Stone workshops that make worktops, stairs and memorials need one machine that saws slabs to size, mitres their edges and mills sink cut-outs. We build and sell stone machinery, and want a five-axis CNC bridge saw that also mills. Slabs stand upright on racks. One operator must bring a slab onto the machine, lay it flat and shift it by hand without a crane.

The machine runs one shift a day in water and abrasive slurry. It stands on an ordinary workshop floor, levelled but not bolted down. Customers use their own tools: 400 mm blades with a 50 mm bore, and G1/2 finger bits. The site provides 400 V three-phase, air at 7 bar, water at 3 bar, and the safety fence.

We have a machine builder's usual shops for cutting, forming, joining, machining, woodwork, printing and finishing, with outside suppliers of castings, forgings, mouldings, heat treatment, electronics and motion parts.

| Need | Target or limit |
|---|---|
| Yearly volume | 60 |
| Slab, cut through in any direction | 2.8 x 1.5 m, up to 800 kg |
| Depth of upright cut | at least 80 mm |
| 45° mitres on all four edges | pieces to 2.4 x 1.3 m, 30 mm thick |
| Milled cut-outs | through 30 mm |
| Straightness of a cut | 0.5 mm over 2.8 m |
| Rapid travel, both level directions | at least 25 m/min |
| Slab accepted | standing within 15° of upright |
| Blade at rest after emergency stop | within 2 s |
| Floor space, height | 5.6 x 4.3 m, 3.2 m |
| Mass without slab | at most 5 t |
| Electrical supply | 25 kW |

---

**What has to move**

The slab weighs up to 800 kg, and a table stiff enough for it about 600 kg more. If the table travelled under a fixed bridge, 1.4 t would move and the loading gear would travel with it. Moved lengthwise, a 3.2 m table also needs 6.4 m of floor, and I have 5.6. So the slab stays still and the bridge moves, at an estimated 1.2 t with carriage and head.

The bridge runs front to back on two walls bolted to a common base. I limit it to 3 m/s², a push of 1,200 × 3 = 3.6 kN. An emergency stop takes 0.1 s from 0.5 m/s, so it pushes with 1,200 × 5 = 6 kN, 15% of the machine's 41 kN weight. Steel on wet concrete grips with about 30%, so eight M20 levelling feet hold it without anchors.

Travels are 3,200 mm across, 2,000 mm in depth and 300 mm vertically, over a table of 3,200 x 1,690. To start and end clear of a 30 mm slab at full depth, the blade's centre must run √(200² − 170²) = 105 mm past the edge. On a 2.8 m slab that is 1,505 mm from the middle, and I have 1,600.

**A beam that carries its load in front**

Carriage, ram and head weigh an estimated 580 kg, or 5.7 kN, on a 4,550 mm span. A 250 x 250 x 10 tube has I = 9.2 × 10⁷ mm⁴ and sags FL³/48EI = 0.6 mm. A 200 mm tube of the same wall would sag 1.2 mm. Sag changes depth, and the blade can run into soft slats, so 0.6 mm is acceptable.

Twist matters more, because it bends the cut. At worst the load hangs about 350 mm ahead of the beam's middle, which gives 2.0 kN m. The twist at mid-span is TL/4GJ = 0.0002 rad, or about 0.2 mm at the slab. That leaves 0.3 mm for rails, bearings and levelling.

A ball screw can't drive the long axes. With 10 mm lead it needs 3,000 rpm for 500 mm/s, and a 32 mm screw over 3 m long whips at a few hundred. I use module 2 racks. An 8.3 N m servo through 10:1 onto a 60 mm pinion gives 8.3 × 10 / 0.03 = 2.8 kN, about 2.5 kN after losses. The carriage needs 580 × 3 = 1.7 kN and has one drive. The bridge needs 3.6 kN and has one at each end.

The vertical stroke is short, so a 32 x 10 ball screw suits it, with a braked servo giving about 4.7 kN. Ram and head weigh about 4.2 kN. Two 80 mm air cylinders at 0.35 MPa carry 2 × 5,027 × 0.35 = 3.5 kN of that, so the screw mostly accelerates.

**Where to put the tilt axis**

Tilting about the blade's own plane would keep the cut in place, but the motor's middle lies 285 mm behind it. Its 76 kg would then load the axis with 212 N m. I put the axis near the motor's middle instead, 260 mm behind the blade and 65 mm above the spindle. The unbalance falls to about 60 N m, against 310 N m from a 1 kW servo and a 121:1 reducer. A brake holds it.

The price is reach: at 45° the blade cuts 263 mm behind the swivel. Mitres facing either way therefore cover 2,674 x 1,474 mm, still enough. At 90° the finger bit points straight down.

The swivel has a hollow 100:1 reducer, good for 255 N m. The head's inertia is roughly 240 × 0.3² = 22 kg m², so 5 rad/s² takes 110 N m. The water hose and the leads of saw, tilt motor and water valve pass through its 46 mm bore.

**From upright to flat**

A vacuum lifter would need a crane, so the table tilts through 85° about its front edge. Two 80 mm hydraulic cylinders at 10 MPa push 100 kN together. Their lever about the hinge is shortest with the table flat, 167 mm, which gives 16.8 kN m. Table and slab need 1,400 × 9.81 × 0.765 = 10.5 kN m. Near the top the table passes over its hinges and starts to pull, so each cylinder has a load-holding valve for both directions.

The upright slab stands on three fingers, 2.6 kN each. If its edge bulges, the middle one takes nearly all 7.8 kN, so each set is made for that. A 15 mm finger on M8 screws would bear 658 MPa beside the upper one. This is far above mild steel's yield, and even tempered 42CrMo4, at about 750 MPa, would leave too little in hand under a slab that could fall on someone. The fingers are of that steel, but 25 mm thick. On a 90 mm lever, in the 26.5 x 25 section left beside an M12 screw, they bear 254 MPa, against a yield of about 650 at this thickness. The upper screw pulls 7.8 × 153 / 63 = 19 kN, and class 8.8 yields at 54 kN.

The same load bends a finger's shaft with 7.8 × 118 = 920 N m. A 30 mm shaft would bear 347 MPa, above the yield of C45. At 32 mm it bears 286 MPa, and it is 42CrMo4 too. The sharp shoulder ahead of its first bush raises that, so it needs a radius, and its fatigue life must be worked out before release. The 6 mm back wall of the front tube couldn't hold that moment alone, so each shaft's boss is welded into both walls. They lie 80 mm apart and take 11.5 kN each, along the plate. A disc of 42CrMo4 on two M5 screws, 3.9 kN each, keeps the shaft from being pulled out. The shafts run in bronze bushes, and the small air actuators only turn them.

For shifting by hand, 66 castors rise through the slats and lift the slab 23 mm clear. Four 100 mm air cylinders pull 20.6 kN at 7 bar, against about 9.3 kN of slab and roller frame. The slats are pine, because the blade and bit will cut them and they must be easy to replace.

**Making sixty a year**

Large castings would tie walls and base to patterns for 60 sets a year. I weld them from sawn tube and laser-cut plate. Each wall has two 10 mm skins 130 mm apart over ribs. Welding distorts, so rail and rack seats are roughed and ground after stress relief, with a 3 mm shoulder beside each rack and each guiding rail. The strips on the beam are welded on in lengths of 2,000 and 1,125 mm. Truck plates and saddle are milled plate.

Most covers are 2 mm bent sheet. Neck, trunnion, pins and blade flanges are turned from C45, the stop shafts from 42CrMo4. I buy rails, racks, reducers, motors, cylinders, bellows, chains and electrics.

**Slurry, leads and service**

Bellows cover the rails, racks and ball screw. Cabinet and power pack stand outside the right wall, away from the blade. Three energy chains carry leads, air and water to the carriage and head. The 16 mm saw lead lies on the outside of each bend; at the tightest it bends on 128 mm, eight diameters.

Base and tilt cylinders go up first, then the finished table, then the walls on shims, levelled and dowelled. Trucks, beam, carriage with ram, and head follow. The remaining covers, the wall bellows, cabinet and console come last. A hatch behind the carriage opens with four screws, to fill the oiler and set the balance pressure.

**Check against the brief**

- Volume: 60 a year suits these processes; not costed.
- Slab size and direction: met, on a 3.2 x 1.69 m table; in depth a cut takes 1,710 of the 2,000 mm travel. A slanting cut from end to end must be finished with the head turned half round, as beyond 1,440 mm from the middle the motor may not be turned toward the wall.
- 800 kg: met by the tilt and roller forces and the fingers' strength above, but for the shafts' fatigue. The push by hand is to be tested.
- Upright cut: met, 115 mm to the motor frame and about 90 mm under the water nozzles as set.
- Mitres: met, with about 40 mm of depth under the front nozzle.
- Cut-outs: met through 30 mm, but the nozzle then clears the slab by only about 7 mm.
- Straightness: to be tested.
- Rapid travel: met, 30 m/min.
- Upright loading: met, 5° from upright. The fingers then hold the slab's lower edge about 210 mm above the floor, so a trolley must bring it from the rack at that height. None is in the model, so loading by one operator stays open: I must add one, or the buyer must say whether the workshops have it.
- Blade stop: to be tested. The spindle holds about 4.5 kJ, and the braking resistor takes 10 kJ a stop. Torque is cut only after 1.5 s, so that the drives can brake first.
- Space: met, within 5.1 x 3.9 x 2.88 m however the console is turned.
- Mass: met, an estimated 4.2 t.
- Customers' tools: met, with a 50 mm arbor and a G1/2 thread in its end.
- Supply: met. Saw 11 kW and servos 7.2 kW make 18.2 kW; the 2.2 kW pump runs only while the axes stand. At about 85% efficiency, and with 0.5 kW for the 24 V supply, that draws 22 kW.
- Water and slurry: not shown. The life of seals and bearings must be worked out, and the flow at 3 bar measured.

Three weak spots stay open. The head sweeps a 640 mm radius and could reach the walls and the root of the console's arm, so software limits keep it away. These must be proved at creep speed. For the console, where an operator stands, they aren't enough. Hung before the table's corner, it would be only about 190 mm from the nearest point that the swivel can reach. The end stops of its arm and coupling therefore keep it swung right out, where its back is about 780 mm or more from that point. The bellows along both level axes have only 1 mm to spare when fully shut, and a buffer gives more than that. Four folds fewer in each would add 10 mm. At the ram's lower stop its hood clears the carriage's side boxes by 2 mm, so its edge must be cut back there. Both must still be set carefully at assembly.

design.py (build123d, millimetres) builds the pieces and their assembly, and ends with product, the parts list, where each made piece names the folder of its shop programs. Its other words: bodies: what moves as one, the first standing still; joins: how the copies of a body hold; joints: a tree, each at 0 in the pose drawn; loops: pins that close a linkage; couples: gears, screws, belts and cables; cables: drawn only; order: each copy with the way it comes from, and how far; show: about six seconds of the product at work; slings: cloth or cord fast to two bodies; carries: the load of its use; yearly: how many are made in a year; spec: the ratings, loads, sizes and flows of such a product; drives: what moves each axis; tools: tool points with their payload. Part 1 of 6:

FILE: design.py
"""Five-axis bridge saw for stone slabs: base, tilting table, two walls, bridge, carriage, ram, swivel and tilt head."""

import math
from collections import defaultdict
from contextlib import contextmanager
from dataclasses import dataclass, replace

from build123d import *


RIGHT, LEFT, BACK, FRONT, UP, DOWN = (1, 0, 0), (-1, 0, 0), (0, 1, 0), (0, -1, 0), (0, 0, 1), (0, 0, -1)
SIDES = (1, -1)
CUT = Mode.SUBTRACT
HERE = Location()
PITCH = {3: 0.5, 4: 0.7, 5: 0.8, 6: 1, 8: 1.25, 10: 1.5, 12: 1.75, 16: 2, 20: 2.5}
CLEARANCE = {3: 3.4, 4: 4.5, 5: 5.5, 6: 6.6, 8: 9, 10: 11, 12: 13.5, 16: 17.5, 20: 22}
CLINCH = {4: (5.4, 7.9), 5: (6.4, 8.7)}  # shank and body of a self-clinching nut
SHEET = 2
EDGE_BREAK = 0.3  # cut edges that a hand meets are brushed at the bench where the piece is too large to tumble
# Seats are machined after welding and stress relief, and what stands beside a rail or rack is its datum shoulder.
SEAT_STOCK = 3  # weldments too large for the mill are roughed under the router's gantry and then ground
PLATE_STOCK = 2.5  # milled off each face of the saddle and the truck plates
PLAY = 0.04  # off a pilot or pin
AIR_BAR = 7  # the supply to the table's cylinders

# Base
BASE_HALF, BASE_TOP, BEAM, BEAM_WALL, BEAM_CAP = 2290, 365, 180, 8, 8
BEAM_Y = (220, 1670)
BEAM_Z = BASE_TOP - BEAM / 2
BASE_MID = sum(BEAM_Y) / 2
CROSS_X = (-2192, -730, 730, 2192)
FOOT_X = (-2157, -730, 730, 2157)
FOOT_W, FOOT_Z, FOOT_WINDOW = 250, (12, 32), (150, 85, 12)
ANCHOR_Y, LEVELLER_D, LEVELLER_PAD, LEVELLER_TOP = 68, 100, 10, 64  # holes for M20 floor anchors, which are an option, and the levelling feet
PAD_TOP, SOLE_BOTTOM, SOLE_TOP, SOLE_W = 390, 392, 404, 200
TREAD_X, TREAD_T, STRINGER = (1700, 1888, 2015), 5, (8, 50)
PUMP_AT, HOSE_Y, TABLE_SWITCH = (2445, BEAM_Y[1], 118), 925, (1570, 1550, 330)  # the pump stands outside the right wall, in the dry

# Table; y = 0 is its front face
TABLE_HALF, TABLE_DEPTH, TABLE_TOP = 1600, 1690, 530
FRAME_Z = (375, 495)
FRAME_MID, FRAME_H = sum(FRAME_Z) / 2, FRAME_Z[1] - FRAME_Z[0]
FASCIA, CHANNEL, EDGE_W, SPAR_W, FRAME_WALL, RIB_T = 6, 80, 60, 80, 6, 8
SLAT_W, SLAT_PITCH, SLAT_SCREW_X = 190, 215, 65
SLAT_X = [SLAT_PITCH * i for i in range(-7, 8)]
TABLE_MID = TABLE_DEPTH / 2
SLAT_SCREW_Y = (50, TABLE_MID, TABLE_DEPTH - EDGE_W / 2)
ROLLER_X = SLAT_X[2:-2]
ROLLER_Y = [TABLE_MID + 236 * (i - 2.5) for i in range(6)]
ROLLER_HOLE, ROLLER_BAR, ROLLER_BAR_TOP, ROLLER_LIFT = 100, (20, 30), 428, 30
CASTOR_H = 95
TIE_X, LIFTER_TOP, LIFTER_BOTTOM = 537, 405, 250
LIFTER_Y = (TABLE_MID - 225, TABLE_MID + 225)
HINGE_X, HINGE, TABLE_TILT = 1160, (80, 270), 85
PIN_D, LUG_T, LUG_R, LUG_X, BUSH_D, BOSS_D = 32, 20, 40, 28, 36, 70
EYE_W = SPAR_W - 3
LIFT_FOOT, LIFT_HEAD = (1500, 100), (525, 335)  # pins of the lift cylinders
LIFT_LENGTH = math.dist(LIFT_FOOT, LIFT_HEAD)
LIFT_STROKE = 580
CLAMP_X, CLAMP_Y, CLAMP_ARM_Z, CLAMP_REACH, CLAMP_LIFT = (-1060, -300, 460), -55, (510, 525), 75, 100
JACK_Z, SWING_Z = (240, 385), (396, 462)
STOP_X, STOP_Z, STOP_Y, STOP_TOP, STOP_PLATE = (-670, 0, 670), 425, (-43, -18), 572, (185, 12)
STOP_FOLD = (-90, 90, 90)  # opposite ways, so that a push along the table finds a finger against its end stop
STOP_PAD_Z, PAD_D, PAD_H = 543, 40, 15  # a stop's pad reaches below the table's top, so that it takes the thinnest slab
ANGLE_X, SLOT_X = 915, 843
VALVE_Y, VALVE_BASE, VALVE_DEPTH, SLEEVE_D = (511, 1212), 22, 66, 18
SLAB = ((-620, 700), (STOP_Y[1] + PAD_H, 680), (TABLE_TOP, TABLE_TOP + 20))

# Walls; x = 0 is a wall's middle plane and +x its outer side
WALL_X, WALL_T, SKIN, BAND, BAND_R = 2160, 150, 10, 6, 8
WALL_Y, WALL_TOP, WALL_BOTTOM, WALL_NOSE, BAY_TOP = (-350, 2480), 1345, 565, 1165, 505
WALL_MID, WALL_CORE = sum(WALL_Y) / 2, WALL_T / 2 - SKIN
TOP_BAR_T = 22
SKIN_TOP = WALL_TOP + SEAT_STOCK - TOP_BAR_T
LEG_Y, LEG_W = (240, 945, 1650), 180
SLOPE = ((LEG_Y[2] + LEG_W / 2, 490), (2415, WALL_NOSE))
WINDOW_Y, WINDOW_Z = (-165, 150), (725, 1145)
TRIANGLE, TRIANGLE_SIDE = (1708, 987), 292
RIB_Y = (360, 590, 825, 1065, 1300, 1530)
Y_RAIL_X, Y_STOP_X, Y_RACK_X, Y_RAIL_HOLES, Y_RACK_TEETH = -30, 12, 66, 35, 382
SUPPLY_X, WATER_Y, AIR_Y, SUPPLY_Z = WALL_X + WALL_T / 2 + 10, 1180, 1310, 710
Y_BELLOWS_HALF, Y_BELLOWS_Z, CAP_T = 108, (1348, 1400), 3
Y_FOLDS, Y_FOLD_W, REAR_CAP_REACH = 60, 23, 66  # a fold shuts to 2.5, and each bellows has 151 between its frames with the truck on a buffer
Y_RANGE = (-2000, 0)

# Size 30 linear guide and module 2 rack drive
RAIL_W, RAIL_H, RAIL_PITCH, BLOCK_W, BLOCK_H, BLOCK_L = 28, 26, 80, 60, 45, 97
MODULE, TEETH, RACK_H, RACK_HOLE_PITCH = 2, 30, 24, 125
PINION_R, TOOTH_PITCH, RACK_BACK = MODULE * TEETH / 2, MODULE * math.pi, MODULE - RACK_H
DRIVE_RISE, MOTOR_PLATE, GEARBOX_L, GEARBOX_PILOT, GEARBOX_RATIO = 77, 12, 110, 80, 10
PINION_Z = [z - DRIVE_RISE for z in (2, 26, 28)]  # teeth and collar
BIG_SERVO = dict(flange=130, pilot=110, circle=145, screw=8, shaft=22, reach=55)
SMALL_SERVO = dict(flange=80, pilot=70, circle=90, screw=6, shaft=19, reach=37)
# The controller ramps each axis down ahead of its range's end. X and Y meet their limit dogs and buffers only at a creep of 100 mm/s:
# their switches first pass a slow-down dog, from which the controller holds them to that speed, whatever position it has stored
SLOW_DOWN = 50  # from that dog to the range's end
OVERRUN, STRIKER_L, BUFFER_L = 12, 60, 20  # past a range the switch trips after 4, and the buffer is met after 12
SWITCH_D, SWITCH_L, SWITCH_GAP, SWITCH_NUT_H = 12, 90, 10, 6

# Trucks and bridge; the right-hand truck is drawn
TRUCK_X, TRUCK_Y, TRUCK_Z = (2062, 2392), (1824, 2372), (WALL_TOP + BLOCK_H, WALL_TOP + BLOCK_H + 20)
TRUCK_MID = sum(TRUCK_X) / 2
TRUCK_TOP, TRUCK_KNEE, TRUCK_HEM = 1790, 1660, 1362
NOSE_X, NOSE_HALF, NOSE_Y, NOSE_Z = 2247, 138, 1747, (1457, 1708)
Y_BLOCK_Y, Y_DRIVE_Y, Y_SWITCH = (1875, 2321), 1915, (WALL_X + 32, 2348)
GIRDER, GIRDER_Y, GIRDER_Z, GIRDER_HALF = 250, (2040, 2290), (1425, 1675), 2380
X_SEAT_Y, X_RAIL_Z, X_RAIL_HOLES = GIRDER_Y[0] - 15, (1470, 1630), 50
X_STOP_Y, X_RACK_Y, X_RACK_Z, X_RACK_TEETH = 2085, 2222, GIRDER_Z[1] + 11, 540
X_BELLOWS_Y, X_BELLOWS_Z, X_FRAME_TOP = (1965, 2320), (1400, 1740), 1778
X_FOLDS, X_FOLD_W, X_RETURN = 80, 27, 70  # each bellows has 201 between its frames with the carriage on a buffer
X_RANGE = (-175, 3025)

# Energy chains: width, height, bend radius, lengths of the two runs
Y_CHAIN, Y_CHAIN_AT = (80, 44, 120, 460, 1160), (2340, 2660, 1222)
X_CHAIN, X_CHAIN_AT = (74, 44, 125, 470, 1830), (-2130, 2420, 1723)
Z_CHAIN, Z_CHAIN_AT = (90, 50, 240, 140, 560), (0, 2070, 2595)
TRAY_T, ANCHOR_T, CHAIN_CHEEK = 3, 8, (115, 68, 4)

# Carriage and ram; x = 0 is the carriage's middle
CARRIAGE_X = -1425
SADDLE_HALF, SADDLE_Z = 235, (1350, 1795)
SADDLE_Y = (X_SEAT_Y - BLOCK_H - 25, X_SEAT_Y - BLOCK_H)
SADDLE_BACK, SADDLE_LANE = SADDLE_Y[1] + PLATE_STOCK, (X_RAIL_Z[0] - BLOCK_W / 2, 1712)  # its rolled back, and the lane milled into it
DECK_Z = (X_RACK_Z + DRIVE_RISE - MOTOR_PLATE - 20, X_RACK_Z + DRIVE_RISE - MOTOR_PLATE)
REAR_BOX_Y, REAR_BOX_TOP, REAR_BOX_R, REAR_SIDE_T = (2097, 2470), 2033, 38, 10
HATCH_Y = 2336
X_BLOCK_X, X_DRIVE_X, X_SWITCH, OILER_AT, REGULATOR_AT = 185, 110, (-60, 2130), (-135, 2260), (-32, 2230)
RISER_T, Z_RAIL_X, Z_RAIL_MID, Z_RAIL_HOLES, Z_BLOCK_Z, Z_SWITCH = 30, 95, 1740, 9, (1490, 1670), (135, 1772)
SPINE_T, FLOOR_T, FLOOR_SPOT = 22, 22, 192
SPINE_Y = (SADDLE_Y[0] - RISER_T - BLOCK_H - SPINE_T, SADDLE_Y[0] - RISER_T - BLOCK_H)
SPINE_HALF, RAM_Z, COLUMN_HALF, COLUMN_Y, FLOOR_Z = 145, (1352, 2150), 135, 1655, (1405, 1405 + FLOOR_T)
YOKE_TOP = RAM_Z[1] + 20
SCREW_Y, LEAD, NUT_Z, THRUST_Z, COUPLING_Z = SPINE_Y[1] + 37, 10, (1540, 1620), (1985, 2025), (2078, 2144)
BALANCE_AT, BALANCE_Z, BALANCE_CAP, BALANCE_FOOT_T = (207, 1895), (1411, 1785), 14, 20
AIR_PASS, AIR_PASS_D, OIL_PASS, NUT_PASS = (BALANCE_AT[0], BALANCE_Z[0] + 12), 20, (140, 1580), (0, 1660)  # through the saddle
SIDE_BOX_X, SIDE_BOX_Y, SIDE_BOX_BOTTOM, SIDE_BOX_R, SIDE_TOP_T = (156, 263), 1802, 1330, 33, 10
HOOD_Y, HOOD_EDGE, HOOD_BEVEL = 1622, 1661, 44
HOOD_LOW, HOOD_HIGH, HOOD_Z, HOOD_BACK = 148, 233, (1346, 2082, 2453), 2085
SLIT_Z = (1444, 1979)
Z_BELLOWS_HALF, Z_BELLOWS_TOP, Z_FOLDS, Z_FOLD_W, Z_FRAME_T, RAM_FLOOR_T = 140, 1441, 17, 15, 4, 6
Z_RANGE = (-275, 25)

# Head
C_Y, C_FACE, C_RATIO, C_OFFSET, C_HOLLOW, C_PILOT = 1790, 1350, 100, 72, 46, 56
NECK_D, FORK_HALF, FORK_Y, FORK_Z, FORK_TOP_T, CHEEK_T = 190, 187, (1680, 1990), (1190, 1292), 22, 20
A_AXIS, A_RATIO, A_PILOT, A_FACE, A_MOTOR_X = (2050, 990), 121, 130, FORK_HALF - SEAT_STOCK, 247
COVER_X, COVER_Y, COVER_Z, COVER_R = 438, (1855, 2058, 2248), (894, 1163, 1218), 53
EAR_X, EAR_PILOT, CRADLE_Z, CRADLE_L = (140, 160), 45, (1042, 1067), 236
EAR_FACE, MOTOR_SEAT = EAR_X[1] - SEAT_STOCK, CRADLE_Z[0] + SEAT_STOCK
JOURNAL_D, BEARING_D, BEARING_W, FLOAT = 35, 72, 17, 3  # 6207-2RS, free to float each way in a through bore
SPINDLE_Z, MOTOR_Y, MOTOR_W, ARBOR_D = 925, (1820, 2330), 170, 50
WATER_BORE, SHAFT_TAIL, UNION_L = 8, 20, 30  # water runs through the spindle to the finger bit
BLADE_D, BLADE_T, FLANGE_D, FLANGE_T, HUB_Z, HUB_FLATS = 400, 2.4, 150, 24, 13, 70
GUARD_Y, GUARD_T, GUARD_HALF, GUARD_TOP_HALF, GUARD_Z = (1753, 1817), 3, 289, 154, (865, 970, 1135)
GUARD_POSTS = [(s * x, z) for s in SIDES for x, z in ((262, 900), (138, 1115))]
# The head sweeps 640 about its swivel, so with the swivel beyond x = +-1440 the controller turns the motor only away from the wall, by a soft limit.
# The console needs none: its end stops keep it 775 or more from the swivel.
# Cross cuts at the right end are made at C = 90. At A = 45 the blade cuts 263 behind the swivel, so undercut mitres reach x = +-1337 and y = 53 to 1527.

# Console; x = 0 and y = 0 are the middle of its front face
CONSOLE = Pos(2404, -758, 0) * Rot(0, 0, 66.5)  # swung right out, beyond the head's sweep
CONSOLE_HALF, CONSOLE_Z, CONSOLE_DEPTH, RIM = 236, (1036, 1596), 170, 36
PORTS, PORT_W, CORNER_BEVEL = (40, 130), 22, 8
PANEL_Y, KEY_PLATE_Z, SCREEN_Z, SHELF_Z, SHELF_T = (4, 7), (1045, 1260), 1433, 978, 3
KEY_X, KEY_Z, KEY_HOLE = (-158, -95, -32, 32, 95, 158), (1202, 1146, 1090), 22.5
KEYS = {"Red button": [(0, 0), (5, 1)], "Blue button": [(1, 0)], "Yellow button": [(4, 0), (3, 2)], "Green button": [(5, 0), (2, 2)],
        "White button": [(0, 1), (0, 2), (5, 2)], "Selector": [(1, 1), (2, 1), (3, 1), (4, 1)], "Jog lever": [(1, 2), (4, 2)]}
CONSOLE_STOP, SOCKET_Y, SOCKET_Z = (105, 1372), 64, (1150, 1220, 1290, 1360)
LEAD_PASS, LEAD_PASS_D = (120, CONSOLE_DEPTH / 2), 20  # for the pendant, keyboard and mouse
ARM_ROOT, ARM_Z, ARM_TUBE, ARM_WALL, ARM_PAD = (WALL_X, -420), 715, 60, 5, 12
ARM_TIP = (CONSOLE * Pos(0, CONSOLE_DEPTH / 2, 0)).position
ARM_LENGTH = math.dist(ARM_ROOT, (ARM_TIP.X, ARM_TIP.Y))
ARM = Pos(*ARM_ROOT, 0) * Rot(0, 0, math.degrees(math.atan2(ARM_TIP.Y - ARM_ROOT[1], ARM_TIP.X - ARM_ROOT[0])))

# Cabinet, inside sizes
CABINET_X, CABINET_Y, CABINET_Z, CABINET_LIP = (2297, 2535), (152, 948), (372, 1168), 25
CABINET_RAIL_Z, CHASSIS_X, ISOLATOR_AT, SHELL_STUD, DOOR_STUD = (620, 1110), (2309, 2314), (2416, 718), (2495, 718), (800, 680)
GASKET_T, DOOR_GAP, SPACER_D = 5, 3.5, 10
CABINET_STOP, MAIN_SWITCH, BEACON_AT, COLLAR_T = (2412, 1026), (2416, 914), (2440, 250), 3
PILOT_LAMPS = [(MAIN_SWITCH[0] + s * 80, MAIN_SWITCH[1]) for s in SIDES]
DEVICES = {  # width, height, depth, then (y, z) of each
    "Servo drive": (55, 170, 175, [(300 + 72 * i, 1020) for i in range(6)]),
    "Inverter": (140, 250, 185, [(810, 960)]),
    "Motion controller": (200, 120, 60, [(370, 790)]),
    "Power supply": (65, 125, 115, [(700, 520)]),
    "Line filter": (80, 170, 90, [(290, 520)]),
    "Contactor": (75, 110, 115, [(410, 520)]),
    "Safety relay": (45, 100, 115, [(510, 520)]),
    "Breaker": (54, 85, 75, [(600, 520)]),
    "Fuse holder": (54, 85, 75, [(520 + 65 * i, 671) for i in range(4)]),
    "Fuse terminals": (60, 50, 65, [(440, 655)]),
    "Brake resistor": (50, 190, 40, [(848, 520)]),
    "Pump starter": (45, 125, 135, [(790, 520)]),
    "Earth bar": (30, 120, 40, [(225, 790)])}
BOARD, BOARD_T, BOARD_AT, BOARD_RISE = (160, 100), 1.6, (600, 790), 12
RELAY_X = [23 * (k - 2.5) for k in range(6)]
BOARD_SUPPLY, BOARD_SIGNALS, BOARD_LOADS = (55, -39), (-50, -39), [(x + 3.8, 36) for x in RELAY_X]
BOARD_HOLES = [(x, y) for x in (-75, 0, 75) for y in (-45, 45)]
GLAND_D, GLAND_PITCH = 40, 1.5
FAN_X, FAN_Z, FAN_HOLE = 2416, (520, 915), 177
FLOOR_GLANDS = {"Gland": (2416, 875), "Floor gland": (2410, 420)}
REAR_GLANDS = {"Servo gland": (2345, 1135), "Signal gland": (2410, 1135), "Saw gland": (2410, 1060)}
INSERTS = {  # each lead has a hole of its own size in its gland's seal: diameter and place
    "Gland": {"mains": (26, 0, 0)},
    "Floor gland": {"console": (12, 0, -8.5), "pump": (10, -8, 3.5), "table": (8, 2, 9.5), "stop": (5, 2, 1), "lowering": (4, 9, 2), "table switch": (4, 11, -3), "air switch": (4, -10, -5)},
    "Servo gland": {"right Y": (11, -6, 6), "left Y": (11, 6, 6), "X": (11, -6, -6), "Z": (11, 6, -6)},
    "Signal gland": {"C": (10, -6, 7), "A": (10, 6, 7), **{k: (4, 3 * k - 9, -2 - 6 * (k % 2)) for k in range(7)}},
    "Saw gland": {"saw": (16, 0, 5), "earth": (7, 0, -8)}}


# ---------------------------------------------------------------- features

def seat(at, way, x=None):
    """A place whose z points along way."""
    return Plane(origin=at, x_dir=x, z_dir=way).location


def turned_round(x, y):
    return Pos(x, y, 0) * Rot(0, 0, 180) * Pos(-x, -y, 0)


def turned_over(z):
    """Takes a flat piece at height z to the machine's other side."""
    return Pos(0, 0, z) * Rot(0, 180, 0) * Pos(0, 0, -z)


def about(middle, size):
    return middle - size / 2, middle + size / 2


def ring(diameter, angles):
    return [(diameter / 2 * math.cos(math.radians(a)), diameter / 2 * math.sin(math.radians(a))) for a in angles]


def grid(x, y):
    return [(i * x, j * y) for i in SIDES for j in SIDES]


def outline(*corners):
    """A polygon; a third number at a corner rounds it."""
    with BuildSketch() as s:
        Polygon(*[c[:2] for c in corners], align=None)
        for u, v, radius in (c for c in corners if len(c) == 3):
            fillet(s.vertices().sort_by_distance((u, v, 0))[0], radius)
    return s.sketch


def oblong(u, v, radius=0):
    return outline(*[(a, b, radius) if radius else (a, b) for a, b in ((u[0], v[0]), (u[1], v[0]), (u[1], v[1]), (u[0], v[1]))])


def discs(d, *centres):
    with BuildSketch() as s:
        with Locations(*(centres or [(0, 0)])):
            Circle(d / 2)
    return s.sketch


def slots(length, width, centres, angle=0):
    with BuildSketch() as s:
        with Locations(*centres):
            SlotOverall(length, width, rotation=angle)
    return s.sketch


def tube(w, h, wall, centre=(0, 0)):
    with BuildSketch() as s:
        with Locations(centre):
            RectangleRounded(w, h, 2 * wall)
            RectangleRounded(w - 2 * wall, h - 2 * wall, wall, mode=CUT)
    return s.sketch


def hexagon(across):
    with BuildSketch() as s:
        RegularPolygon(across / 2, 6, major_radius=False)
    return s.sketch


def keyed(d, key):
    """A shaft with its DIN 6885 key, or the bore that takes it."""
    with BuildSketch() as s:
        Circle(d / 2)
        Rectangle(d / 2 + 0.4 * key, key, align=(Align.MIN, Align.CENTER))
    return s.sketch


def lug(centre, radius, *root):
    """A round nose whose flanks run to the first and last of the root's corners, which go anticlockwise."""
    def touch(p, hand):
        turn = math.atan2(p[1] - centre[1], p[0] - centre[0]) + hand * math.acos(radius / math.dist(p[:2], centre))
        return centre[0] + radius * math.cos(turn), centre[1] + radius * math.sin(turn)
    with BuildSketch() as s:
        add(outline(centre, touch(root[0], -1), *root, touch(root[-1], 1)))
        add(discs(2 * radius, centre))
    return s.sketch


def band(t, r, *corners):
    """The section of a bent strip: its metal lies left of the line. A third number is that bend's own inside radius."""
    points = [Vector(*c[:2]) for c in corners]
    lefts = [Vector(0, 0, 1).cross(b - a).normalized() for a, b in zip(points, points[1:])]
    near, far = [], []
    for k, (p, corner) in enumerate(zip(points, corners)):
        a, b = lefts[max(k - 1, 0)], lefts[min(k, len(lefts) - 1)]
        q = p + (a + b) * (t / (1 + a.dot(b)))
        inside = corner[2] if len(corner) == 3 else r
        radii = () if k in (0, len(points) - 1) else (inside + t, inside) if a.cross(b).Z > 0 else (inside, inside + t)
        near.append((p.X, p.Y, *radii[:1]))
        far.append((q.X, q.Y, *radii[1:]))
    return outline(*near, *far[::-1])


def pad(sketch, way, span, mode=Mode.ADD):
    """Extrudes a sketch in (y, z), (x, z) or (x, y) over a span of x, y or z."""
    low, high = sorted(span)
    plane = {RIGHT: Plane.YZ.offset(low), BACK: Plane.XZ.offset(-low), UP: Plane.XY.offset(low)}[way]
    extrude(plane * sketch, high - low, dir=way, mode=mode)


def block(x, y, z, mode=Mode.ADD):
    pad(oblong(x, y), UP, z, mode)


def spin(*profile, at=HERE, mode=Mode.ADD):
    """Revolves (diameter, z) corners about the z axis of a place."""
    section = at * (Plane.XZ * outline(*[(d / 2, *rest) for d, *rest in profile]))
    revolve(section, Axis(at.position, Plane(at).z_dir), mode=mode)


def holes(d, span, places, mode=CUT):
    """Round holes (or bosses) over a span of depths below each place."""
    with Locations(*[p * Pos(0, 0, -sum(span) / 2) for p in places]):
        Cylinder(d / 2, abs(span[1] - span[0]), mode=mode)


def bored(d, depth, at, way):
    """A seat with a lead-in, open toward way."""
    spin((0, 0), (d + 1, 0), (d, -0.5), (d, -depth), (0, -depth), at=seat(at, way), mode=CUT)


def folded(t, inside, *faces, gap=0.3):
    """Sheet metal from the sharp-cornered faces of its inner side. Each face is bent from the first earlier one that it meets; other meeting edges are seams."""
    faces, normals = [[Vector(p) for p in f] for f in faces], []
    for f in faces:
        n = sum((a.cross(b) for a, b in zip(f, f[1:] + f[:1])), Vector()).normalized()
        if n.dot(f[0] - Vector(inside)) < 0:
            f.reverse()
            n = -n
        normals.append(n)
    edges = [list(zip(f, f[1:] + f[:1])) for f in faces]
    setback, bends = [[0] * len(f) for f in faces], {}
    for j in range(len(faces)):
        for i, k, m in [(i, k, m) for i in range(j) for k, e in enumerate(edges[i]) for m, g in enumerate(edges[j]) if e == g[::-1]]:
            angle = normals[i].get_angle(normals[j])
            setback[i][k] = setback[j][m] = gap if j in bends else t * math.tan(math.radians(angle / 2))
            bends.setdefault(j, (i, k, m, angle))
    flats = []
    for f, n, sides, backs in zip(faces, normals, edges, setback):
        inward, flat = [n.cross(b - a).normalized() for a, b in sides], []
        for k, p in enumerate(f):
            u, v, c = inward[k - 1], inward[k], inward[k - 1].dot(inward[k])
            flat.append(p + (u * (backs[k - 1] - c * backs[k]) + v * (backs[k] - c * backs[k - 1])) / (1 - c * c))
        extrude(Face(Wire.make_polygon(flat)), t, dir=n)
        flats.append(flat + flat[:1])
    for j, (i, k, m, angle) in bends.items():
        start, along, n = flats[i][k], (flats[i][k + 1] - flats[i][k]).normalized(), normals[i]
        _, a, b, _ = (start + along * s for s in sorted((p - start).dot(along) for p in flats[i][k:k + 2] + flats[j][m:m + 2]))
        revolve(Face(Wire.make_polygon([a, b, b + n * t, a + n * t])), Axis(a - n * t, along), angle)


def break_edges(part, t, size, shortest=0):
    """Chamfers where a sheet's two faces meet its cut edge, but for round holes and the short ends of bends. Size 0 leaves the blank as cut."""
    rims = [f for f in part.faces() if any(e.geom_type == GeomType.LINE and abs(e.length - t) < 0.001 for e in f.edges())]
    cut = {e for f in rims for e in f.edges()}
    if size:
        chamfer([e for f in part.faces() if f not in rims for e in f.edges() if e in cut and not e.is_closed and e.length > shortest], size)


# ---------------------------------------------------------------- screw patterns

# Screws on moving bodies and bearing caps go in with thread locker, which is not drawn
STANDARDS = {"Screw": "ISO4762", "Bolt": "ISO4017", "Button screw": "ISO7380"}
WASHER_T, WASHER_D = 1.6, {6: 18, 8: 16}  # captive on a washer screw
TOOTHED_T = 0.6  # lock washer of each earth joint


@dataclass(frozen=True)
class Screws:
    """Like screws: each seat lies under a head, and grip is what they clamp before their thread begins."""
    kind: str
    d: int
    length: int
    grip: float
    seats: tuple

    def at(self, *places):
        return replace(self, seats=tuple(p * s for p in places for s in self.seats))

    @property
    def reach(self):
        return self.length - WASHER_T * (self.kind == "Washer screw")


def screws(d, length, grip, way, points, kind="Screw"):
    return Screws(kind, d, length, grip, tuple(seat(p, way) for p in points))


def buttons(d, length, grip, way, points):
    return screws(d, length, grip, way, points, "Button screw")


def studs(way, points):
    """M8 x 10, screwed right home: the stem of a castor, pad or buffer, or the screw that a limit switch looks for."""
    return screws(8, 10, 0, way, points)


def cleared(*patterns):
    for s in patterns:
        holes(CLEARANCE[s.d], (0, s.grip), s.seats)


def sunk(s, d, depth):
    cleared(s)
    holes(d, (-depth, 0), s.seats)


def tapped(*patterns, through=None):
    """Tapped through a wall of that thickness, or blind with the drill run on past the thread."""
    for s in patterns:
        end = s.grip + through if through else s.reach + 1.5 * PITCH[s.d]
        holes(s.d, (s.grip, end), s.seats)
        if not through:
            holes(round(s.d - PITCH[s.d], 1), (end, end + 2 * PITCH[s.d]), s.seats)


def clinched(*patterns, wall=SHEET):
    for s in patterns:
        holes(CLINCH[s.d][0], (s.grip, s.grip + wall), s.seats)


def make_clinch_nut(d):
    shank, body = CLINCH[d]
    with BuildPart() as part:
        spin((d, -0.9), (shank, -0.9), (shank, 0), (body, 0), (body, 2), (d, 2))
    return part.part


def make_cable_bush(d, wall):
    with BuildPart() as part:
        spin((d - 4, -wall), (d - 1, -wall), (d, 1 - wall), (d, 0), (d + 6, 0), (d + 6, 2), (d - 2, 2), (d - 4, 1))
    return part.part


def thread(d, start, end, male=False, pitch=None):
    return {"male": male, "d": d, "pitch": pitch or PITCH[d], "from": list(start), "to": list(end)}


def threads(*patterns):
    return [thread(s.d, (p * Pos(0, 0, -s.grip)).position, (p * Pos(0, 0, -s.reach - PITCH[s.d])).position) for s in patterns for p in s.seats]


def make_nut(d, across, height):
    with BuildPart() as part:
        pad(hexagon(across), UP, (0, height))
        pad(discs(d), UP, (0, height), CUT)
    return part.part


def make_screw(kind, d, length):
    """ISO 4762, with or without a captive washer, ISO 4017 and ISO 7380."""
    base = WASHER_T * (kind == "Washer screw")
    with BuildPart() as part:
        pad(discs(d), UP, (base - length, 0))
        if base:
            pad(discs(WASHER_D[d]), UP, (0, base))
        if kind == "Bolt":
            pad(hexagon({10: 16, 20: 30}[d]), UP, (0, {10: 6.4, 20: 12.5}[d]))
        elif kind != "Button screw":
            head = {3: 5.5, 4: 7, 5: 8.5, 6: 10, 8: 13, 10: 16, 12: 18, 16: 24}[d]
            pad(discs(head), UP, (base, base + d))
            pad(hexagon({3: 2.5, 4: 3, 5: 4, 6: 5, 8: 6, 10: 8, 12: 10, 16: 14}[d]), UP, (base + 0.45 * d, base + d), CUT)
        else:
            head = {4: 7.6, 5: 9.5, 6: 10.5, 8: 14, 10: 17.5}[d]
            spin((0, 0), (head, 0), (head, 0.08 * d), (0.85 * head, 0.3 * d), (0.5 * head, 0.55 * d), (0, 0.55 * d))
            pad(hexagon({4: 2.5, 5: 3, 6: 4, 8: 5, 10: 6}[d]), UP, (0.2 * d, d), CUT)
    return part.part


# ---------------------------------------------------------------- base

END_BOLTS = screws(20, 35, SOLE_TOP - PAD_TOP, UP, [(x, s * y, SOLE_TOP) for x, y in ((102, 58), (-150, 40)) for s in SIDES], "Bolt")
MIDDLE_BOLTS = screws(20, 35, SOLE_TOP - PAD_TOP, UP, [(x, y, SOLE_TOP) for x, y in grid(102, 58)], "Bolt")
END_SOLE_X, MIDDLE_SOLE_X, DOWEL_AT, DOWEL_D = (-265, 130), (-130, 130), (-225, 0), 12
TREAD_SCREWS = buttons(8, 16, TREAD_T, UP, [(x, y, BASE_TOP + TREAD_T) for x in (1730, 1860) for y in BEAM_Y])
PUMP_SCREWS = screws(8, 16, 8, UP, [(PUMP_AT[0] + x, PUMP_AT[1] + y, PUMP_AT[2] + 8) for x, y in grid(115, 150)])
PIN_HEAD, GREASE_Z = 6, 55
PIN_SCREWS = screws(6, 16, PIN_HEAD, DOWN, [(s * 22.5, 0, -PIN_HEAD) for s in SIDES])


def make_base_beam():
    with BuildPart() as part:
        pad(tube(BEAM, BEAM, BEAM_WALL, (BEAM_Y[0], BEAM_Z)), RIGHT, about(0, 2 * (BASE_HALF - BEAM_CAP)))
        tapped(TREAD_SCREWS.at(HERE, turned_round(0, BASE_MID)), through=BEAM_WALL)
    return part.part


def make_cross_beam():
    with BuildPart() as part:
        pad(tube(BEAM, BEAM, BEAM_WALL, (0, BEAM_Z)), BACK, (BEAM_Y[0] + BEAM / 2, BEAM_Y[1] - BEAM / 2))
    return part.part


def make_beam_cap():
    with BuildPart() as part:
        pad(oblong(about(0, BEAM), about(0, BEAM), 2 * BEAM_WALL), RIGHT, about(0, BEAM_CAP))
    return part.part


def foot_window():
    return oblong(about(0, FOOT_WINDOW[0]), (0, FOOT_Z[1] + FOOT_WINDOW[1]), FOOT_WINDOW[2])


def make_foot():
    with BuildPart() as part:
        pad(tube(FOOT_W, BEAM, BEAM_WALL), UP, (FOOT_Z[1], BASE_TOP - BEAM))
        pad(foot_window(), BACK, about(0, BEAM), CUT)
    return part.part


def make_foot_plate():
    """The machine stands on its levelling feet by its own weight; the two holes stay empty unless a site asks for floor anchors."""
    with BuildPart() as part:
        pad(oblong(about(0, FOOT_W + 20), about(0, BEAM + 20), 5), UP, FOOT_Z)
        pad(discs(20), UP, FOOT_Z, CUT)
        pad(discs(CLEARANCE[20], (0, ANCHOR_Y), (0, -ANCHOR_Y)), UP, FOOT_Z, CUT)
    return part.part


def make_levelling_foot():
    """M20, with a hexagon on top of its stem."""
    with BuildPart() as part:
        spin((0, 0), (LEVELLER_D, 0), (LEVELLER_D, LEVELLER_PAD - 3), (LEVELLER_D - 20, LEVELLER_PAD), (20, LEVELLER_PAD), (20, LEVELLER_TOP), (0, LEVELLER_TOP))
        pad(hexagon(13), UP, (LEVELLER_TOP, LEVELLER_TOP + 12))
    return part.part


def make_end_pad():
    with BuildPart() as part:
        pad(oblong(END_SOLE_X, about(0, SOLE_W), 5), UP, (BASE_TOP, PAD_TOP))
        tapped(END_BOLTS, through=PAD_TOP - BASE_TOP)
        pad(discs(DOWEL_D, DOWEL_AT), UP, (BASE_TOP, PAD_TOP), CUT)
    return part.part


def make_middle_pad():
    with BuildPart() as part:
        pad(oblong(MIDDLE_SOLE_X, about(0, SOLE_W), 5), UP, (BASE_TOP, PAD_TOP))
        tapped(MIDDLE_BOLTS, through=PAD_TOP - BASE_TOP)
    return part.part


def dowel(d, length):
    """ISO 2338."""
    with BuildPart() as part:
        spin((0, 0), (d - 2, 0), (d, 2), (d, length - 2), (d - 2, length), (0, length))
    return part.part


def make_dowel():
    return dowel(DOWEL_D, 30)


def make_rest_pad():
    """The flat table lies on its hinges and on two of these."""
    with BuildPart() as part:
        pad(oblong(about(0, 100), about(0, 80), 5), UP, (BASE_TOP, FRAME_Z[0]))
    return part.part


def make_switch_plate():
    """Its switch tells the controller that the table is down."""
    x, y, top = TABLE_SWITCH
    with BuildPart() as part:
        block(about(x, 40), (y - 20, BEAM_Y[1] - BEAM / 2), (top - 10, top))
        pad(discs(SWITCH_D, (x, y)), UP, (top - 10, top), CUT)
    return part.part


def pin_cheek(centre, *root):
    with BuildPart() as part:
        pad(lug(centre, LUG_R, *root), RIGHT, about(0, LUG_T))
        bored(PIN_D + 0.2, LUG_T, (LUG_T / 2, *centre), RIGHT)
        tapped(PIN_SCREWS.at(seat((-LUG_T / 2, *centre), RIGHT, UP)), through=LUG_T)
    return part.part


def make_hinge_cheek():
    face = BEAM_Y[0] - BEAM / 2
    return pin_cheek(HINGE, (face, HINGE[1] - 48), (face, HINGE[1] + 48))


def make_cylinder_cheek():
    """Holds the foot of a lift cylinder."""
    face = BEAM_Y[1] - BEAM / 2
    return pin_cheek(LIFT_FOOT, (face, 150), (face, 340), (face - 20, 340))


def make_pin():
    """Screwed to a cheek by its head, so that it turns in the bushes; grease reaches them through it."""
    length, d = SPAR_W + 2 * LUG_T, PIN_D - PLAY
    with BuildPart() as part:
        spin((0, -PIN_HEAD), (58, -PIN_HEAD), (60, 1 - PIN_HEAD), (60, 0), (d, 0), (d, length - 1), (d - 2, length), (0, length))
        cleared(PIN_SCREWS)
        pad(discs(8), UP, (-PIN_HEAD, 12 - PIN_HEAD), CUT)
        pad(discs(6.8), UP, (0, GREASE_Z + 4), CUT)
        pad(discs(3.5, (0, GREASE_Z)), BACK, (0, PIN_D), CUT)
    return part.part


def make_grease_nipple():
    """DIN 71412 A, M8."""
    with BuildPart() as part:
        spin((0, -6), (8, -6), (8, 0), (6, 4), (4.5, 6), (6.5, 8), (5, 10), (0, 10))
        pad(hexagon(9), UP, (0, 3))
    return part.part


def make_tread(edge=EDGE_BREAK):
    inner, notch, outer = TREAD_X
    front, back = BEAM_Y[0] - BEAM / 2, BEAM_Y[1] + BEAM / 2
    bay = (LEG_Y[0] + SOLE_W / 2 + 10, LEG_Y[2] - SOLE_W / 2 - 10)
    with BuildPart() as part:
        pad(band(TREAD_T, 6, (inner, BASE_TOP), (outer, BASE_TOP), (outer, BASE_TOP - 40)), BACK, bay)
        block((inner, notch), (front, back), (BASE_TOP, BASE_TOP + TREAD_T))
        drains = [(x, BASE_MID + 55 * j) for x in (1765, 1850, 1935) for j in range(-10, 11)]
        pad(slots(60, 12, drains), UP, (BASE_TOP, BASE_TOP + TREAD_T), CUT)
        cleared(TREAD_SCREWS)
        break_edges(part, TREAD_T, edge)
    return part.part


def make_stringer():
    """Two of these carry a tread from beam to beam."""
    wide, high = STRINGER
    with BuildPart() as part:
        block(about(0, wide), about(BASE_MID, BEAM_Y[1] - BEAM_Y[0] - BEAM - 4), (BASE_TOP - high, BASE_TOP))
    return part.part


def make_pump_shelf(edge=EDGE_BREAK):
    x, y, z = PUMP_AT
    with BuildPart() as part:
        pad(band(8, 10, (BASE_HALF, BASE_TOP - 40), (BASE_HALF, z - 8), (x + 150, z - 8)), BACK, about(y, 400))
        tapped(PUMP_SCREWS, through=8)
        break_edges(part, 8, edge)
    return part.part


def make_power_pack():
    """Motor, pump, valve block and tank in one line."""
    x, y, z = PUMP_AT
    axis = (x, z + 115)
    with BuildPart() as part:
        block(about(x, 260), about(y, 340), (z, z + 8))
        block(about(x, 150), about(y, 110), (z + 8, z + 200))
        pad(discs(175, axis), BACK, (y - 340, y - 55))
        pad(discs(190, axis), BACK, (y + 55, y + 400))
        block(about(x, 80), (y - 250, y - 150), (z + 190, z + 232))
        cleared(PUMP_SCREWS)
    return part.part


def lift_eye(z):
    pad(discs(60, (0, z)), RIGHT, about(0, EYE_W))
    pad(discs(PIN_D, (0, z)), RIGHT, about(0, EYE_W), CUT)


def make_lift_barrel():
    """Bore 80, rod 45. Its dual load-holding valve, of the counterbalance kind, holds both chambers, since the table goes over its hinges and pulls near the top."""
    with BuildPart() as part:
        spin((0, 22), (50, 22), (50, 60), (95, 60), (95, 790), (45.1, 790), (45.1, 740), (80, 740), (80, 90), (0, 90))
        block(about(0, 50), (-85, -42), (110, 190))
        lift_eye(0)
    return part.part


def make_lift_rod():
    with BuildPart() as part:
        spin((0, 100), (79.9, 100), (79.9, 150), (45, 150), (45, LIFT_LENGTH - 18), (0, LIFT_LENGTH - 18))
        lift_eye(LIFT_LENGTH)
    return part.part


# ---------------------------------------------------------------- table

SLAT_GRIP = 17
SLAT_SCREWS = screws(6, 25, SLAT_GRIP, UP, [(s * SLAT_SCREW_X, y, FRAME_Z[1] + SLAT_GRIP) for s in SIDES for y in SLAT_SCREW_Y], "Washer screw")
ALL_SLAT_SCREWS = SLAT_SCREWS.at(*[Pos(x, 0, 0) for x in SLAT_X])
VALVE_BOLTS = screws(10, 80, EDGE_W, RIGHT, [(TABLE_HALF, y, FRAME_MID + z) for y, z in grid(93, 17)], "Bolt")
LIFTER_SCREWS = screws(10, 25, 10, UP, [(x, y, LIFTER_TOP + 10) for x, y in grid(80, 50)])
TIE_SCREWS = screws(10, 25, 10, DOWN, [(x, y, LIFTER_BOTTOM - 10) for x, y in grid(70, 35)])
LIFTER_PLACES = [Pos(s * TIE_X, y, 0) for s in SIDES for y in LIFTER_Y]
SENSOR_L, SENSOR_H = 30, 7
SENSOR_SCREW = screws(3, 12, SENSOR_H, UP, [(8, 0, SENSOR_H)])
SWING_SENSORS = [seat((s * 24, FASCIA + CHANNEL + 55, STOP_Z + 32), UP, BACK) for s in SIDES]  # upright, and laid down
JACK_SENSORS = [seat((33, CLAMP_Y, JACK_Z[0] + 40), RIGHT, UP)]  # drawn in
LIFTER_SENSORS = [seat((0, 62, z), BACK, LEFT) for z in (335, 365)]  # down, and up
BRACKET_T = 4
BRACKET_SCREWS = screws(6, 10, BRACKET_T, FRONT, [(s * 28, -BRACKET_T, 445) for s in SIDES])
JACK_SCREWS = screws(6, 16, BRACKET_T, BACK, [(s * 22, 0, z) for s in SIDES for z in (285, 350)])
CLAMP_SCREWS = screws(5, 75, SWING_Z[1] - SWING_Z[0], UP, [(x, CLAMP_Y + y, SWING_Z[1]) for x, y in grid(17, 17)])
CLAMP_ARM_SCREW = buttons(8, 16, 0.2, UP, [(0, CLAMP_Y, CLAMP_ARM_Z[1])])
CHANNEL_BACK, DISC_T, SWING_SQUARE = FASCIA + CHANNEL, 6, 9
STOP_AXIS, STOP_END = seat((0, 0, STOP_Z), BACK, UP), CHANNEL_BACK + 0.3  # along that axis z is the table's y
SWING_SCREWS = screws(6, 12, 6, BACK, [(x, CHANNEL_BACK + 6, STOP_Z + z) for x, z in grid(44, 20)])
FINGER_SCREWS = screws(12, 40, STOP_Y[1] - STOP_Y[0], DOWN, [(s * 28, 0, STOP_Y[0]) for s in SIDES])
DISC_SCREWS = screws(5, 12, DISC_T, UP, [(s * 10, 0, STOP_END + DISC_T) for s in SIDES])
ANGLE_SCREWS = screws(6, 12, 5, FRONT, [(-8, -5, FRAME_MID + s * 18) for s in SIDES])
ANGLE_PLACES = [Pos(ANGLE_X, 0, 0), Pos(-ANGLE_X, 0, 0) * turned_over(FRAME_MID)]
ARM_SQUARE = 11


def make_fascia(edge=EDGE_BREAK):
    with BuildPart() as part:
        pad(oblong(about(0, 2 * TABLE_HALF), FRAME_Z), BACK, (0, FASCIA))
        pad(discs(BOSS_D, *[(x, STOP_Z) for x in STOP_X]), BACK, (0, FASCIA), CUT)  # the stops' bosses are welded in here too
        pad(slots(76, 46, [(s * SLOT_X, FRAME_MID - 5) for s in SIDES]), BACK, (0, FASCIA), CUT)
        tapped(BRACKET_SCREWS.at(*[Pos(x, 0, 0) for x in CLAMP_X]), ANGLE_SCREWS.at(*ANGLE_PLACES), through=FASCIA)
        break_edges(part, FASCIA, edge)
    return part.part


def make_stop_plate():
    """It doubles the front tube under a stop's boss."""
    wide, thick = STOP_PLATE
    with BuildPart() as part:
        pad(oblong(about(0, wide), (0, CHANNEL_BACK), 3), UP, (FRAME_Z[0] - thick, FRAME_Z[0]))
    return part.part


def channel_inside():
    return oblong((FASCIA, CHANNEL_BACK - FRAME_WALL), about(FRAME_MID, FRAME_H - 2 * FRAME_WALL))


def make_front_channel():
    """With the fascia it is the front tube, whose windows the mill can't reach."""
    with BuildPart() as part:
        pad(oblong((FASCIA, CHANNEL_BACK), FRAME_Z), RIGHT, about(0, 2 * TABLE_HALF))
        pad(channel_inside(), RIGHT, about(0, 2 * TABLE_HALF), CUT)
        pad(discs(BUSH_D + 2, *[(x, STOP_Z) for x in STOP_X]), BACK, (CHANNEL_BACK - FRAME_WALL, CHANNEL_BACK), CUT)
        tapped(ALL_SLAT_SCREWS, SWING_SCREWS.at(*[Pos(x, 0, 0) for x in STOP_X]), through=FRAME_WALL)
    return part.part


def make_channel_rib():
    """It closes each end of the front tube, and stands in it over each hinge lug."""
    with BuildPart() as part:
        pad(channel_inside(), RIGHT, about(0, RIB_T))
    return part.part


def make_tube_cap():
    """It closes a side tube's rear end."""
    with BuildPart() as part:
        pad(oblong(about(0, EDGE_W - 2 * FRAME_WALL), about(FRAME_MID, FRAME_H - 2 * FRAME_WALL), FRAME_WALL + 1), BACK, (TABLE_DEPTH - RIB_T, TABLE_DEPTH))
    return part.part


def make_rear_tube():
    with BuildPart() as part:
        pad(tube(EDGE_W, FRAME_H, FRAME_WALL, (SLAT_SCREW_Y[2], FRAME_MID)), RIGHT, about(0, 2 * (TABLE_HALF - EDGE_W)))
        tapped(ALL_SLAT_SCREWS, through=FRAME_WALL)
    return part.part


def make_side_tube():
    """Both sides take the same tube, the left one upside down."""
    with BuildPart() as part:
        pad(tube(EDGE_W, FRAME_H, FRAME_WALL, (TABLE_HALF - EDGE_W / 2, FRAME_MID)), BACK, (CHANNEL_BACK, TABLE_DEPTH))
        holes(SLEEVE_D, (0, EDGE_W), VALVE_BOLTS.at(*[Pos(0, y, 0) for y in VALVE_Y]).seats)
        pad(discs(35, (251, FRAME_MID), (988, FRAME_MID)), RIGHT, (TABLE_HALF - FRAME_WALL, TABLE_HALF), CUT)
        for z in (FRAME_Z[0], FRAME_Z[1] - FRAME_WALL):
            pad(discs(SLAT_SCREWS.d, *[(SLAT_X[-1] + SLAT_SCREW_X, y) for y in SLAT_SCREW_Y[1:]]), UP, (z, z + FRAME_WALL), CUT)
    return part.part


def make_tube_sleeve():
    """Welded through a side tube, it takes a valve block's bolt."""
    d = SLEEVE_D - PLAY
    with BuildPart() as part:
        spin((CLEARANCE[10], 0), (d - 1, 0), (d, -0.5), (d, 0.5 - EDGE_W), (d - 1, -EDGE_W), (CLEARANCE[10], -EDGE_W))
    return part.part


def make_spar():
    with BuildPart() as part:
        pad(tube(SPAR_W, FRAME_H, FRAME_WALL, (HINGE_X, FRAME_MID)), BACK, (CHANNEL_BACK, TABLE_DEPTH - EDGE_W))
        for z in (FRAME_Z[0], FRAME_Z[1] - FRAME_WALL):
            pad(discs(SLAT_SCREWS.d, (ROLLER_X[-1] + SLAT_SCREW_X, TABLE_MID)), UP, (z, z + FRAME_WALL), CUT)
    return part.part


def middle_tube(span, slat_screws=True):
    with BuildPart() as part:
        pad(tube(EDGE_W, FRAME_Z[1] - LIFTER_TOP - 10, FRAME_WALL, (TABLE_MID, (FRAME_Z[1] + LIFTER_TOP + 10) / 2)), RIGHT, span)
        if slat_screws:
            tapped(ALL_SLAT_SCREWS, through=FRAME_WALL)
    return part.part


def make_middle_tube():
    return middle_tube(about(0, 2 * HINGE_X - SPAR_W))


def make_lifter_tube():
    """Two roller lifters hang from it."""
    return middle_tube(about(0, 2 * HINGE_X - SPAR_W), False)


def make_outer_tube():
    return middle_tube((HINGE_X + SPAR_W / 2, TABLE_HALF - EDGE_W))


def make_hinge_lug():
    y, z = HINGE
    with BuildPart() as part:
        pad(outline((y - 30, z), (y + 30, z), (y + 44, FRAME_Z[0]), (y - 60, FRAME_Z[0])), RIGHT, about(0, LUG_T))
        pad(discs(BOSS_D, HINGE), RIGHT, about(0, LUG_T), CUT)
    return part.part


def make_hinge_boss(bore=BUSH_D):
    """It is turned with a smaller bore, and bored in line after welding. The stop shafts run in it too."""
    half, lead = EYE_W / 2, (BUSH_D + 2 - bore) / 2
    with BuildPart() as part:
        spin((bore, lead - half), (BUSH_D + 2, -half), (BOSS_D - 2, -half), (BOSS_D, 1 - half), (BOSS_D, half - 1), (BOSS_D - 2, half), (BUSH_D + 2, half), (bore, half - lead))
    return part.part


def make_hinge_bush():
    """Its bore closes to 32.04 as it is pressed in."""
    outside, bore = BUSH_D + 0.08, PIN_D + 0.12
    with BuildPart() as part:
        spin((bore, 0.5), (bore + 1, 0), (outside - 1, 0), (outside, 0.5), (outside, 29.5), (outside - 1, 30), (bore + 1, 30), (bore, 29.5))
    return part.part


def make_rod_cheek():
    """Holds a lift cylinder's rod."""
    y = LIFT_HEAD[0]
    return pin_cheek(LIFT_HEAD, (y + 50, FRAME_MID), (y + 50, FRAME_Z[1] - 25), (y - 70, FRAME_Z[1] - 25), (y - 70, FRAME_MID))


def slat(rollers):
    with BuildPart() as part:
        block(about(0, SLAT_W), (0, TABLE_DEPTH), (FRAME_Z[1], TABLE_TOP))
        sunk(SLAT_SCREWS, 24, TABLE_TOP - FRAME_Z[1] - SLAT_GRIP)
        if rollers:
            pad(discs(ROLLER_HOLE, *[(0, y) for y in ROLLER_Y]), UP, (FRAME_Z[1], TABLE_TOP), CUT)
    return part.part


def make_plain_slat():
    return slat(False)


def make_roller_slat():
    return slat(True)


def make_slab():
    with BuildPart() as part:
        block(*SLAB)
    return part.part


def make_valve_block():
    """Solenoid valves, a regulator and the position switches' sockets on one base, inside the table's edge; the valves keep their state when dead."""
    face = TABLE_HALF - EDGE_W
    with BuildPart() as part:
        block((face - VALVE_BASE, face), about(0, 220), about(FRAME_MID, 64))
        for y in (-45, 0, 45):
            block((face - VALVE_DEPTH, face - VALVE_BASE), about(y, 26), about(FRAME_MID, 90))
        tapped(VALVE_BOLTS, through=VALVE_BASE)
    return part.part


def make_lifter_plate():
    with BuildPart() as part:
        pad(oblong(about(0, 196), about(0, 130), 5), UP, (LIFTER_TOP, LIFTER_TOP + 10))
        cleared(LIFTER_SCREWS)
    return part.part

def make_lifter_body():
    """Guided air cylinder, bore 100: it draws in to lift the rollers. Four stand well inside the corners of the roller frame, evened by their throttles."""
    bottom = LIFTER_BOTTOM + 20 + ROLLER_LIFT + 5
    with BuildPart() as part:
        pad(oblong(about(0, 196), about(0, 124), 6), UP, (bottom, LIFTER_TOP))
        pad(discs(100), UP, (bottom + 15, LIFTER_TOP - 15), CUT)
        pad(discs(25.1, *[(x, 0) for x in (-75, 0, 75)]), UP, (bottom, LIFTER_TOP - 15), CUT)
        tapped(LIFTER_SCREWS, SENSOR_SCREW.at(*LIFTER_SENSORS))
    return part.part


def make_lifter_rod():
    bottom = LIFTER_BOTTOM + 20 + ROLLER_LIFT + 5
    with BuildPart() as part:
        pad(oblong(about(0, 190), about(0, 100), 6), UP, (LIFTER_BOTTOM, LIFTER_BOTTOM + 20))
        pad(discs(25, *[(x, 0) for x in (-75, 0, 75)]), UP, (LIFTER_BOTTOM + 20, bottom + 50))
        pad(discs(99.9), UP, (bottom + 16, bottom + 50))
        tapped(TIE_SCREWS, through=20)
    return part.part


def make_position_switch():
    """It finds the magnet on an air cylinder's piston; its lead leaves at -x."""
    with BuildPart() as part:
        pad(oblong(about(0, SENSOR_L), about(0, 12), 2), UP, (0, SENSOR_H))
        cleared(SENSOR_SCREW)
    return part.part


def make_roller_bar():
    wide, high = ROLLER_BAR
    with BuildPart() as part:
        block(about(0, 2 * ROLLER_X[-1] + 36), about(0, wide), (ROLLER_BAR_TOP - high, ROLLER_BAR_TOP))
        tapped(studs(UP, [(x, 0, ROLLER_BAR_TOP) for x in ROLLER_X]))
    return part.part


def make_roller_tie(edge=EDGE_BREAK):
    wide, high = ROLLER_BAR
    front, back = ROLLER_Y[0] + wide / 2, ROLLER_Y[-1] - wide / 2
    top, under, keel = ROLLER_BAR_TOP - 8, ROLLER_BAR_TOP - high, LIFTER_BOTTOM - 85
    with BuildPart() as part:
        pad(outline((front, top), (front, under - 10), (front + 65, under - 10), (LIFTER_Y[0] - 90, keel), (LIFTER_Y[1] + 90, keel), (back - 65, under - 10), (back, under - 10), (back, top)), RIGHT, about(0, 10))
        for y in LIFTER_Y:
            pad(oblong(about(y, 144), (LIFTER_BOTTOM - 10, ROLLER_BAR_TOP + 20), 5), RIGHT, about(0, 10), CUT)
        pad(oblong(about(TABLE_MID, EDGE_W + 20), (LIFTER_TOP - ROLLER_LIFT, ROLLER_BAR_TOP + 20), 5), RIGHT, about(0, 10), CUT)
        for y in ROLLER_Y[1:-1]:
            pad(oblong(about(y, wide + 0.6), (under, ROLLER_BAR_TOP)), RIGHT, about(0, 10), CUT)
        break_edges(part, 10, edge)
    return part.part


def make_tie_seat():
    with BuildPart() as part:
        pad(oblong(about(0, 180), about(0, 100), 5), UP, (LIFTER_BOTTOM - 10, LIFTER_BOTTOM))
        cleared(TIE_SCREWS)
    return part.part


def make_castor():
    """Swivel castor with a 50 mm polyurethane wheel and an M8 stem; wheel and swivel are drawn fast."""
    with BuildPart() as part:
        spin((0, -10), (8, -10), (8, 0), (22, 0), (22, 22), (44, 22), (44, 34), (0, 34))
        pad(outline((-16, 34), (16, 34), (18, 74), (2, 74)), RIGHT, about(0, 32))
        pad(discs(50, (10, CASTOR_H - 25)), RIGHT, about(0, 24))
    return part.part


def make_clamp_bracket():
    half = 50
    with BuildPart() as part:
        pad(band(BRACKET_T, 4, (-half, -58), (-half, -BRACKET_T), (half, -BRACKET_T), (half, -58)), UP, (262, 468))
        pad(outline((-58, 262), (-38, 262), (-58, JACK_Z[1])), RIGHT, about(0, 4 * half), CUT)
        cleared(BRACKET_SCREWS, JACK_SCREWS)
    return part.part


JACK_GUIDES = [(0, CLAMP_Y + s * 25) for s in SIDES]


def make_jack_body():
    """Guided air cylinder, bore 32."""
    axis = (0, CLAMP_Y)
    with BuildPart() as part:
        pad(oblong(about(0, 66), (CLAMP_Y - 36, -BRACKET_T), 4), UP, JACK_Z)
        for u, v in ((10, -36), (-10, -36), (33, 10), (33, -10), (-33, 10), (-33, -10)):
            block(about(u, 5), about(CLAMP_Y + v, 6), JACK_Z, CUT)  # sensor grooves
        pad(discs(32, axis), UP, (JACK_Z[0] + 10, JACK_Z[1] - 14), CUT)
        pad(discs(16.1, axis), UP, (JACK_Z[1] - 14, JACK_Z[1]), CUT)
        pad(discs(12.1, *JACK_GUIDES), UP, JACK_Z, CUT)
        tapped(JACK_SCREWS, SENSOR_SCREW.at(*JACK_SENSORS))
    return part.part


def make_jack_rod():
    plate = (JACK_Z[1] + 1, SWING_Z[0])
    with BuildPart() as part:
        pad(oblong(about(0, 64), about(CLAMP_Y, 74), 4), UP, plate)
        pad(discs(12, *JACK_GUIDES), UP, (JACK_Z[0] - 22, plate[0]))
        pad(discs(16, (0, CLAMP_Y)), UP, (JACK_Z[0] + 30, plate[0]))
        pad(discs(31.9, (0, CLAMP_Y)), UP, (JACK_Z[0] + 11, JACK_Z[0] + 30))
        tapped(CLAMP_SCREWS, through=10)
    return part.part


def make_clamp_body():
    """Air swing cylinder, bore 32."""
    axis = (0, CLAMP_Y)
    with BuildPart() as part:
        pad(oblong(about(0, 45), about(CLAMP_Y, 45), 4), UP, SWING_Z)
        pad(discs(32, axis), UP, (SWING_Z[0] + 8, SWING_Z[1] - 15), CUT)
        pad(discs(20.1, axis), UP, (SWING_Z[1] - 15, SWING_Z[1]), CUT)
        cleared(CLAMP_SCREWS)
    return part.part


def make_clamp_rod():
    with BuildPart() as part:
        pad(discs(31.9, (0, CLAMP_Y)), UP, (SWING_Z[0] + 8.1, SWING_Z[1] - 15.1))
        pad(discs(20, (0, CLAMP_Y)), UP, (SWING_Z[1] - 15.1, CLAMP_ARM_Z[0]))
        pad(oblong(about(0, ARM_SQUARE), about(CLAMP_Y, ARM_SQUARE), 1), UP, (CLAMP_ARM_Z[0], CLAMP_ARM_Z[1] - 0.2))
        tapped(CLAMP_ARM_SCREW)
    return part.part


def make_clamp_arm():
    with BuildPart() as part:
        pad(oblong((-CLAMP_REACH - 15, 18), about(CLAMP_Y, 32), 6), UP, CLAMP_ARM_Z)
        pad(oblong(about(0, ARM_SQUARE + 0.2), about(CLAMP_Y, ARM_SQUARE + 0.2)), UP, CLAMP_ARM_Z, CUT)
        pad(discs(8, (-CLAMP_REACH, CLAMP_Y)), UP, CLAMP_ARM_Z, CUT)
    return part.part


def stud_buffer(d, height, edge):
    with BuildPart() as part:
        spin((0, -10), (8, -10), (8, 0), (d, 0), (d, height, edge), (0, height))
    return part.part


def make_slab_pad():
    return stud_buffer(PAD_D, PAD_H, 1)


def make_swing_body():
    """Air rotary actuator, 90 degrees, behind the front tube; it lays a stop finger down."""
    axis, face = (0, STOP_Z), CHANNEL_BACK
    with BuildPart() as part:
        pad(oblong(about(0, 104), about(STOP_Z, 64), 5), BACK, (face, face + SWING_SCREWS.grip))
        pad(oblong(about(0, 72), about(STOP_Z, 64), 5), BACK, (face, face + 80))
        for d, span in ((52, (0, 13)), (20.1, (13, 26)), (40.1, (26, 66))):
            pad(discs(d, axis), BACK, [face + y for y in span], CUT)
        cleared(SWING_SCREWS)
        tapped(SENSOR_SCREW.at(*SWING_SENSORS))
    return part.part


def make_swing_shaft():
    face = CHANNEL_BACK
    with BuildPart() as part:
        spin((0, face + 13), (20, face + 13), (20, face + 26.1), (40, face + 26.1), (40, face + 65.9), (0, face + 65.9))
        pad(oblong(about(0, SWING_SQUARE), about(0, SWING_SQUARE), 1), UP, (STOP_END + 0.5, face + 13))
    return part.part


def make_stop_shaft():
    """It can take the tilted slab's whole weight into two bushes and its disc, so that the actuator bears none."""
    face, collar, d = STOP_Y[1], CHANNEL_BACK - FRAME_WALL - EYE_W - 0.5, PIN_D - PLAY
    with BuildPart() as part:
        spin((0, face), (79, face), (80, face + 0.5), (80, -1), (BUSH_D + 6, -1), (BUSH_D + 6, collar), (d, collar), (d, STOP_END - 0.5), (d - 1, STOP_END), (0, STOP_END))
        tapped(FINGER_SCREWS, through=-1 - face)
        tapped(DISC_SCREWS)
    return part.part


def make_stop_disc():
    """Thrust washer of a stop shaft; the actuator's square turns it."""
    span = (STOP_END, STOP_END + DISC_T)
    with BuildPart() as part:
        pad(discs(48), UP, span)
        pad(oblong(about(0, SWING_SQUARE + 0.2), about(0, SWING_SQUARE + 0.2)), UP, span, CUT)
        cleared(DISC_SCREWS)
    return part.part
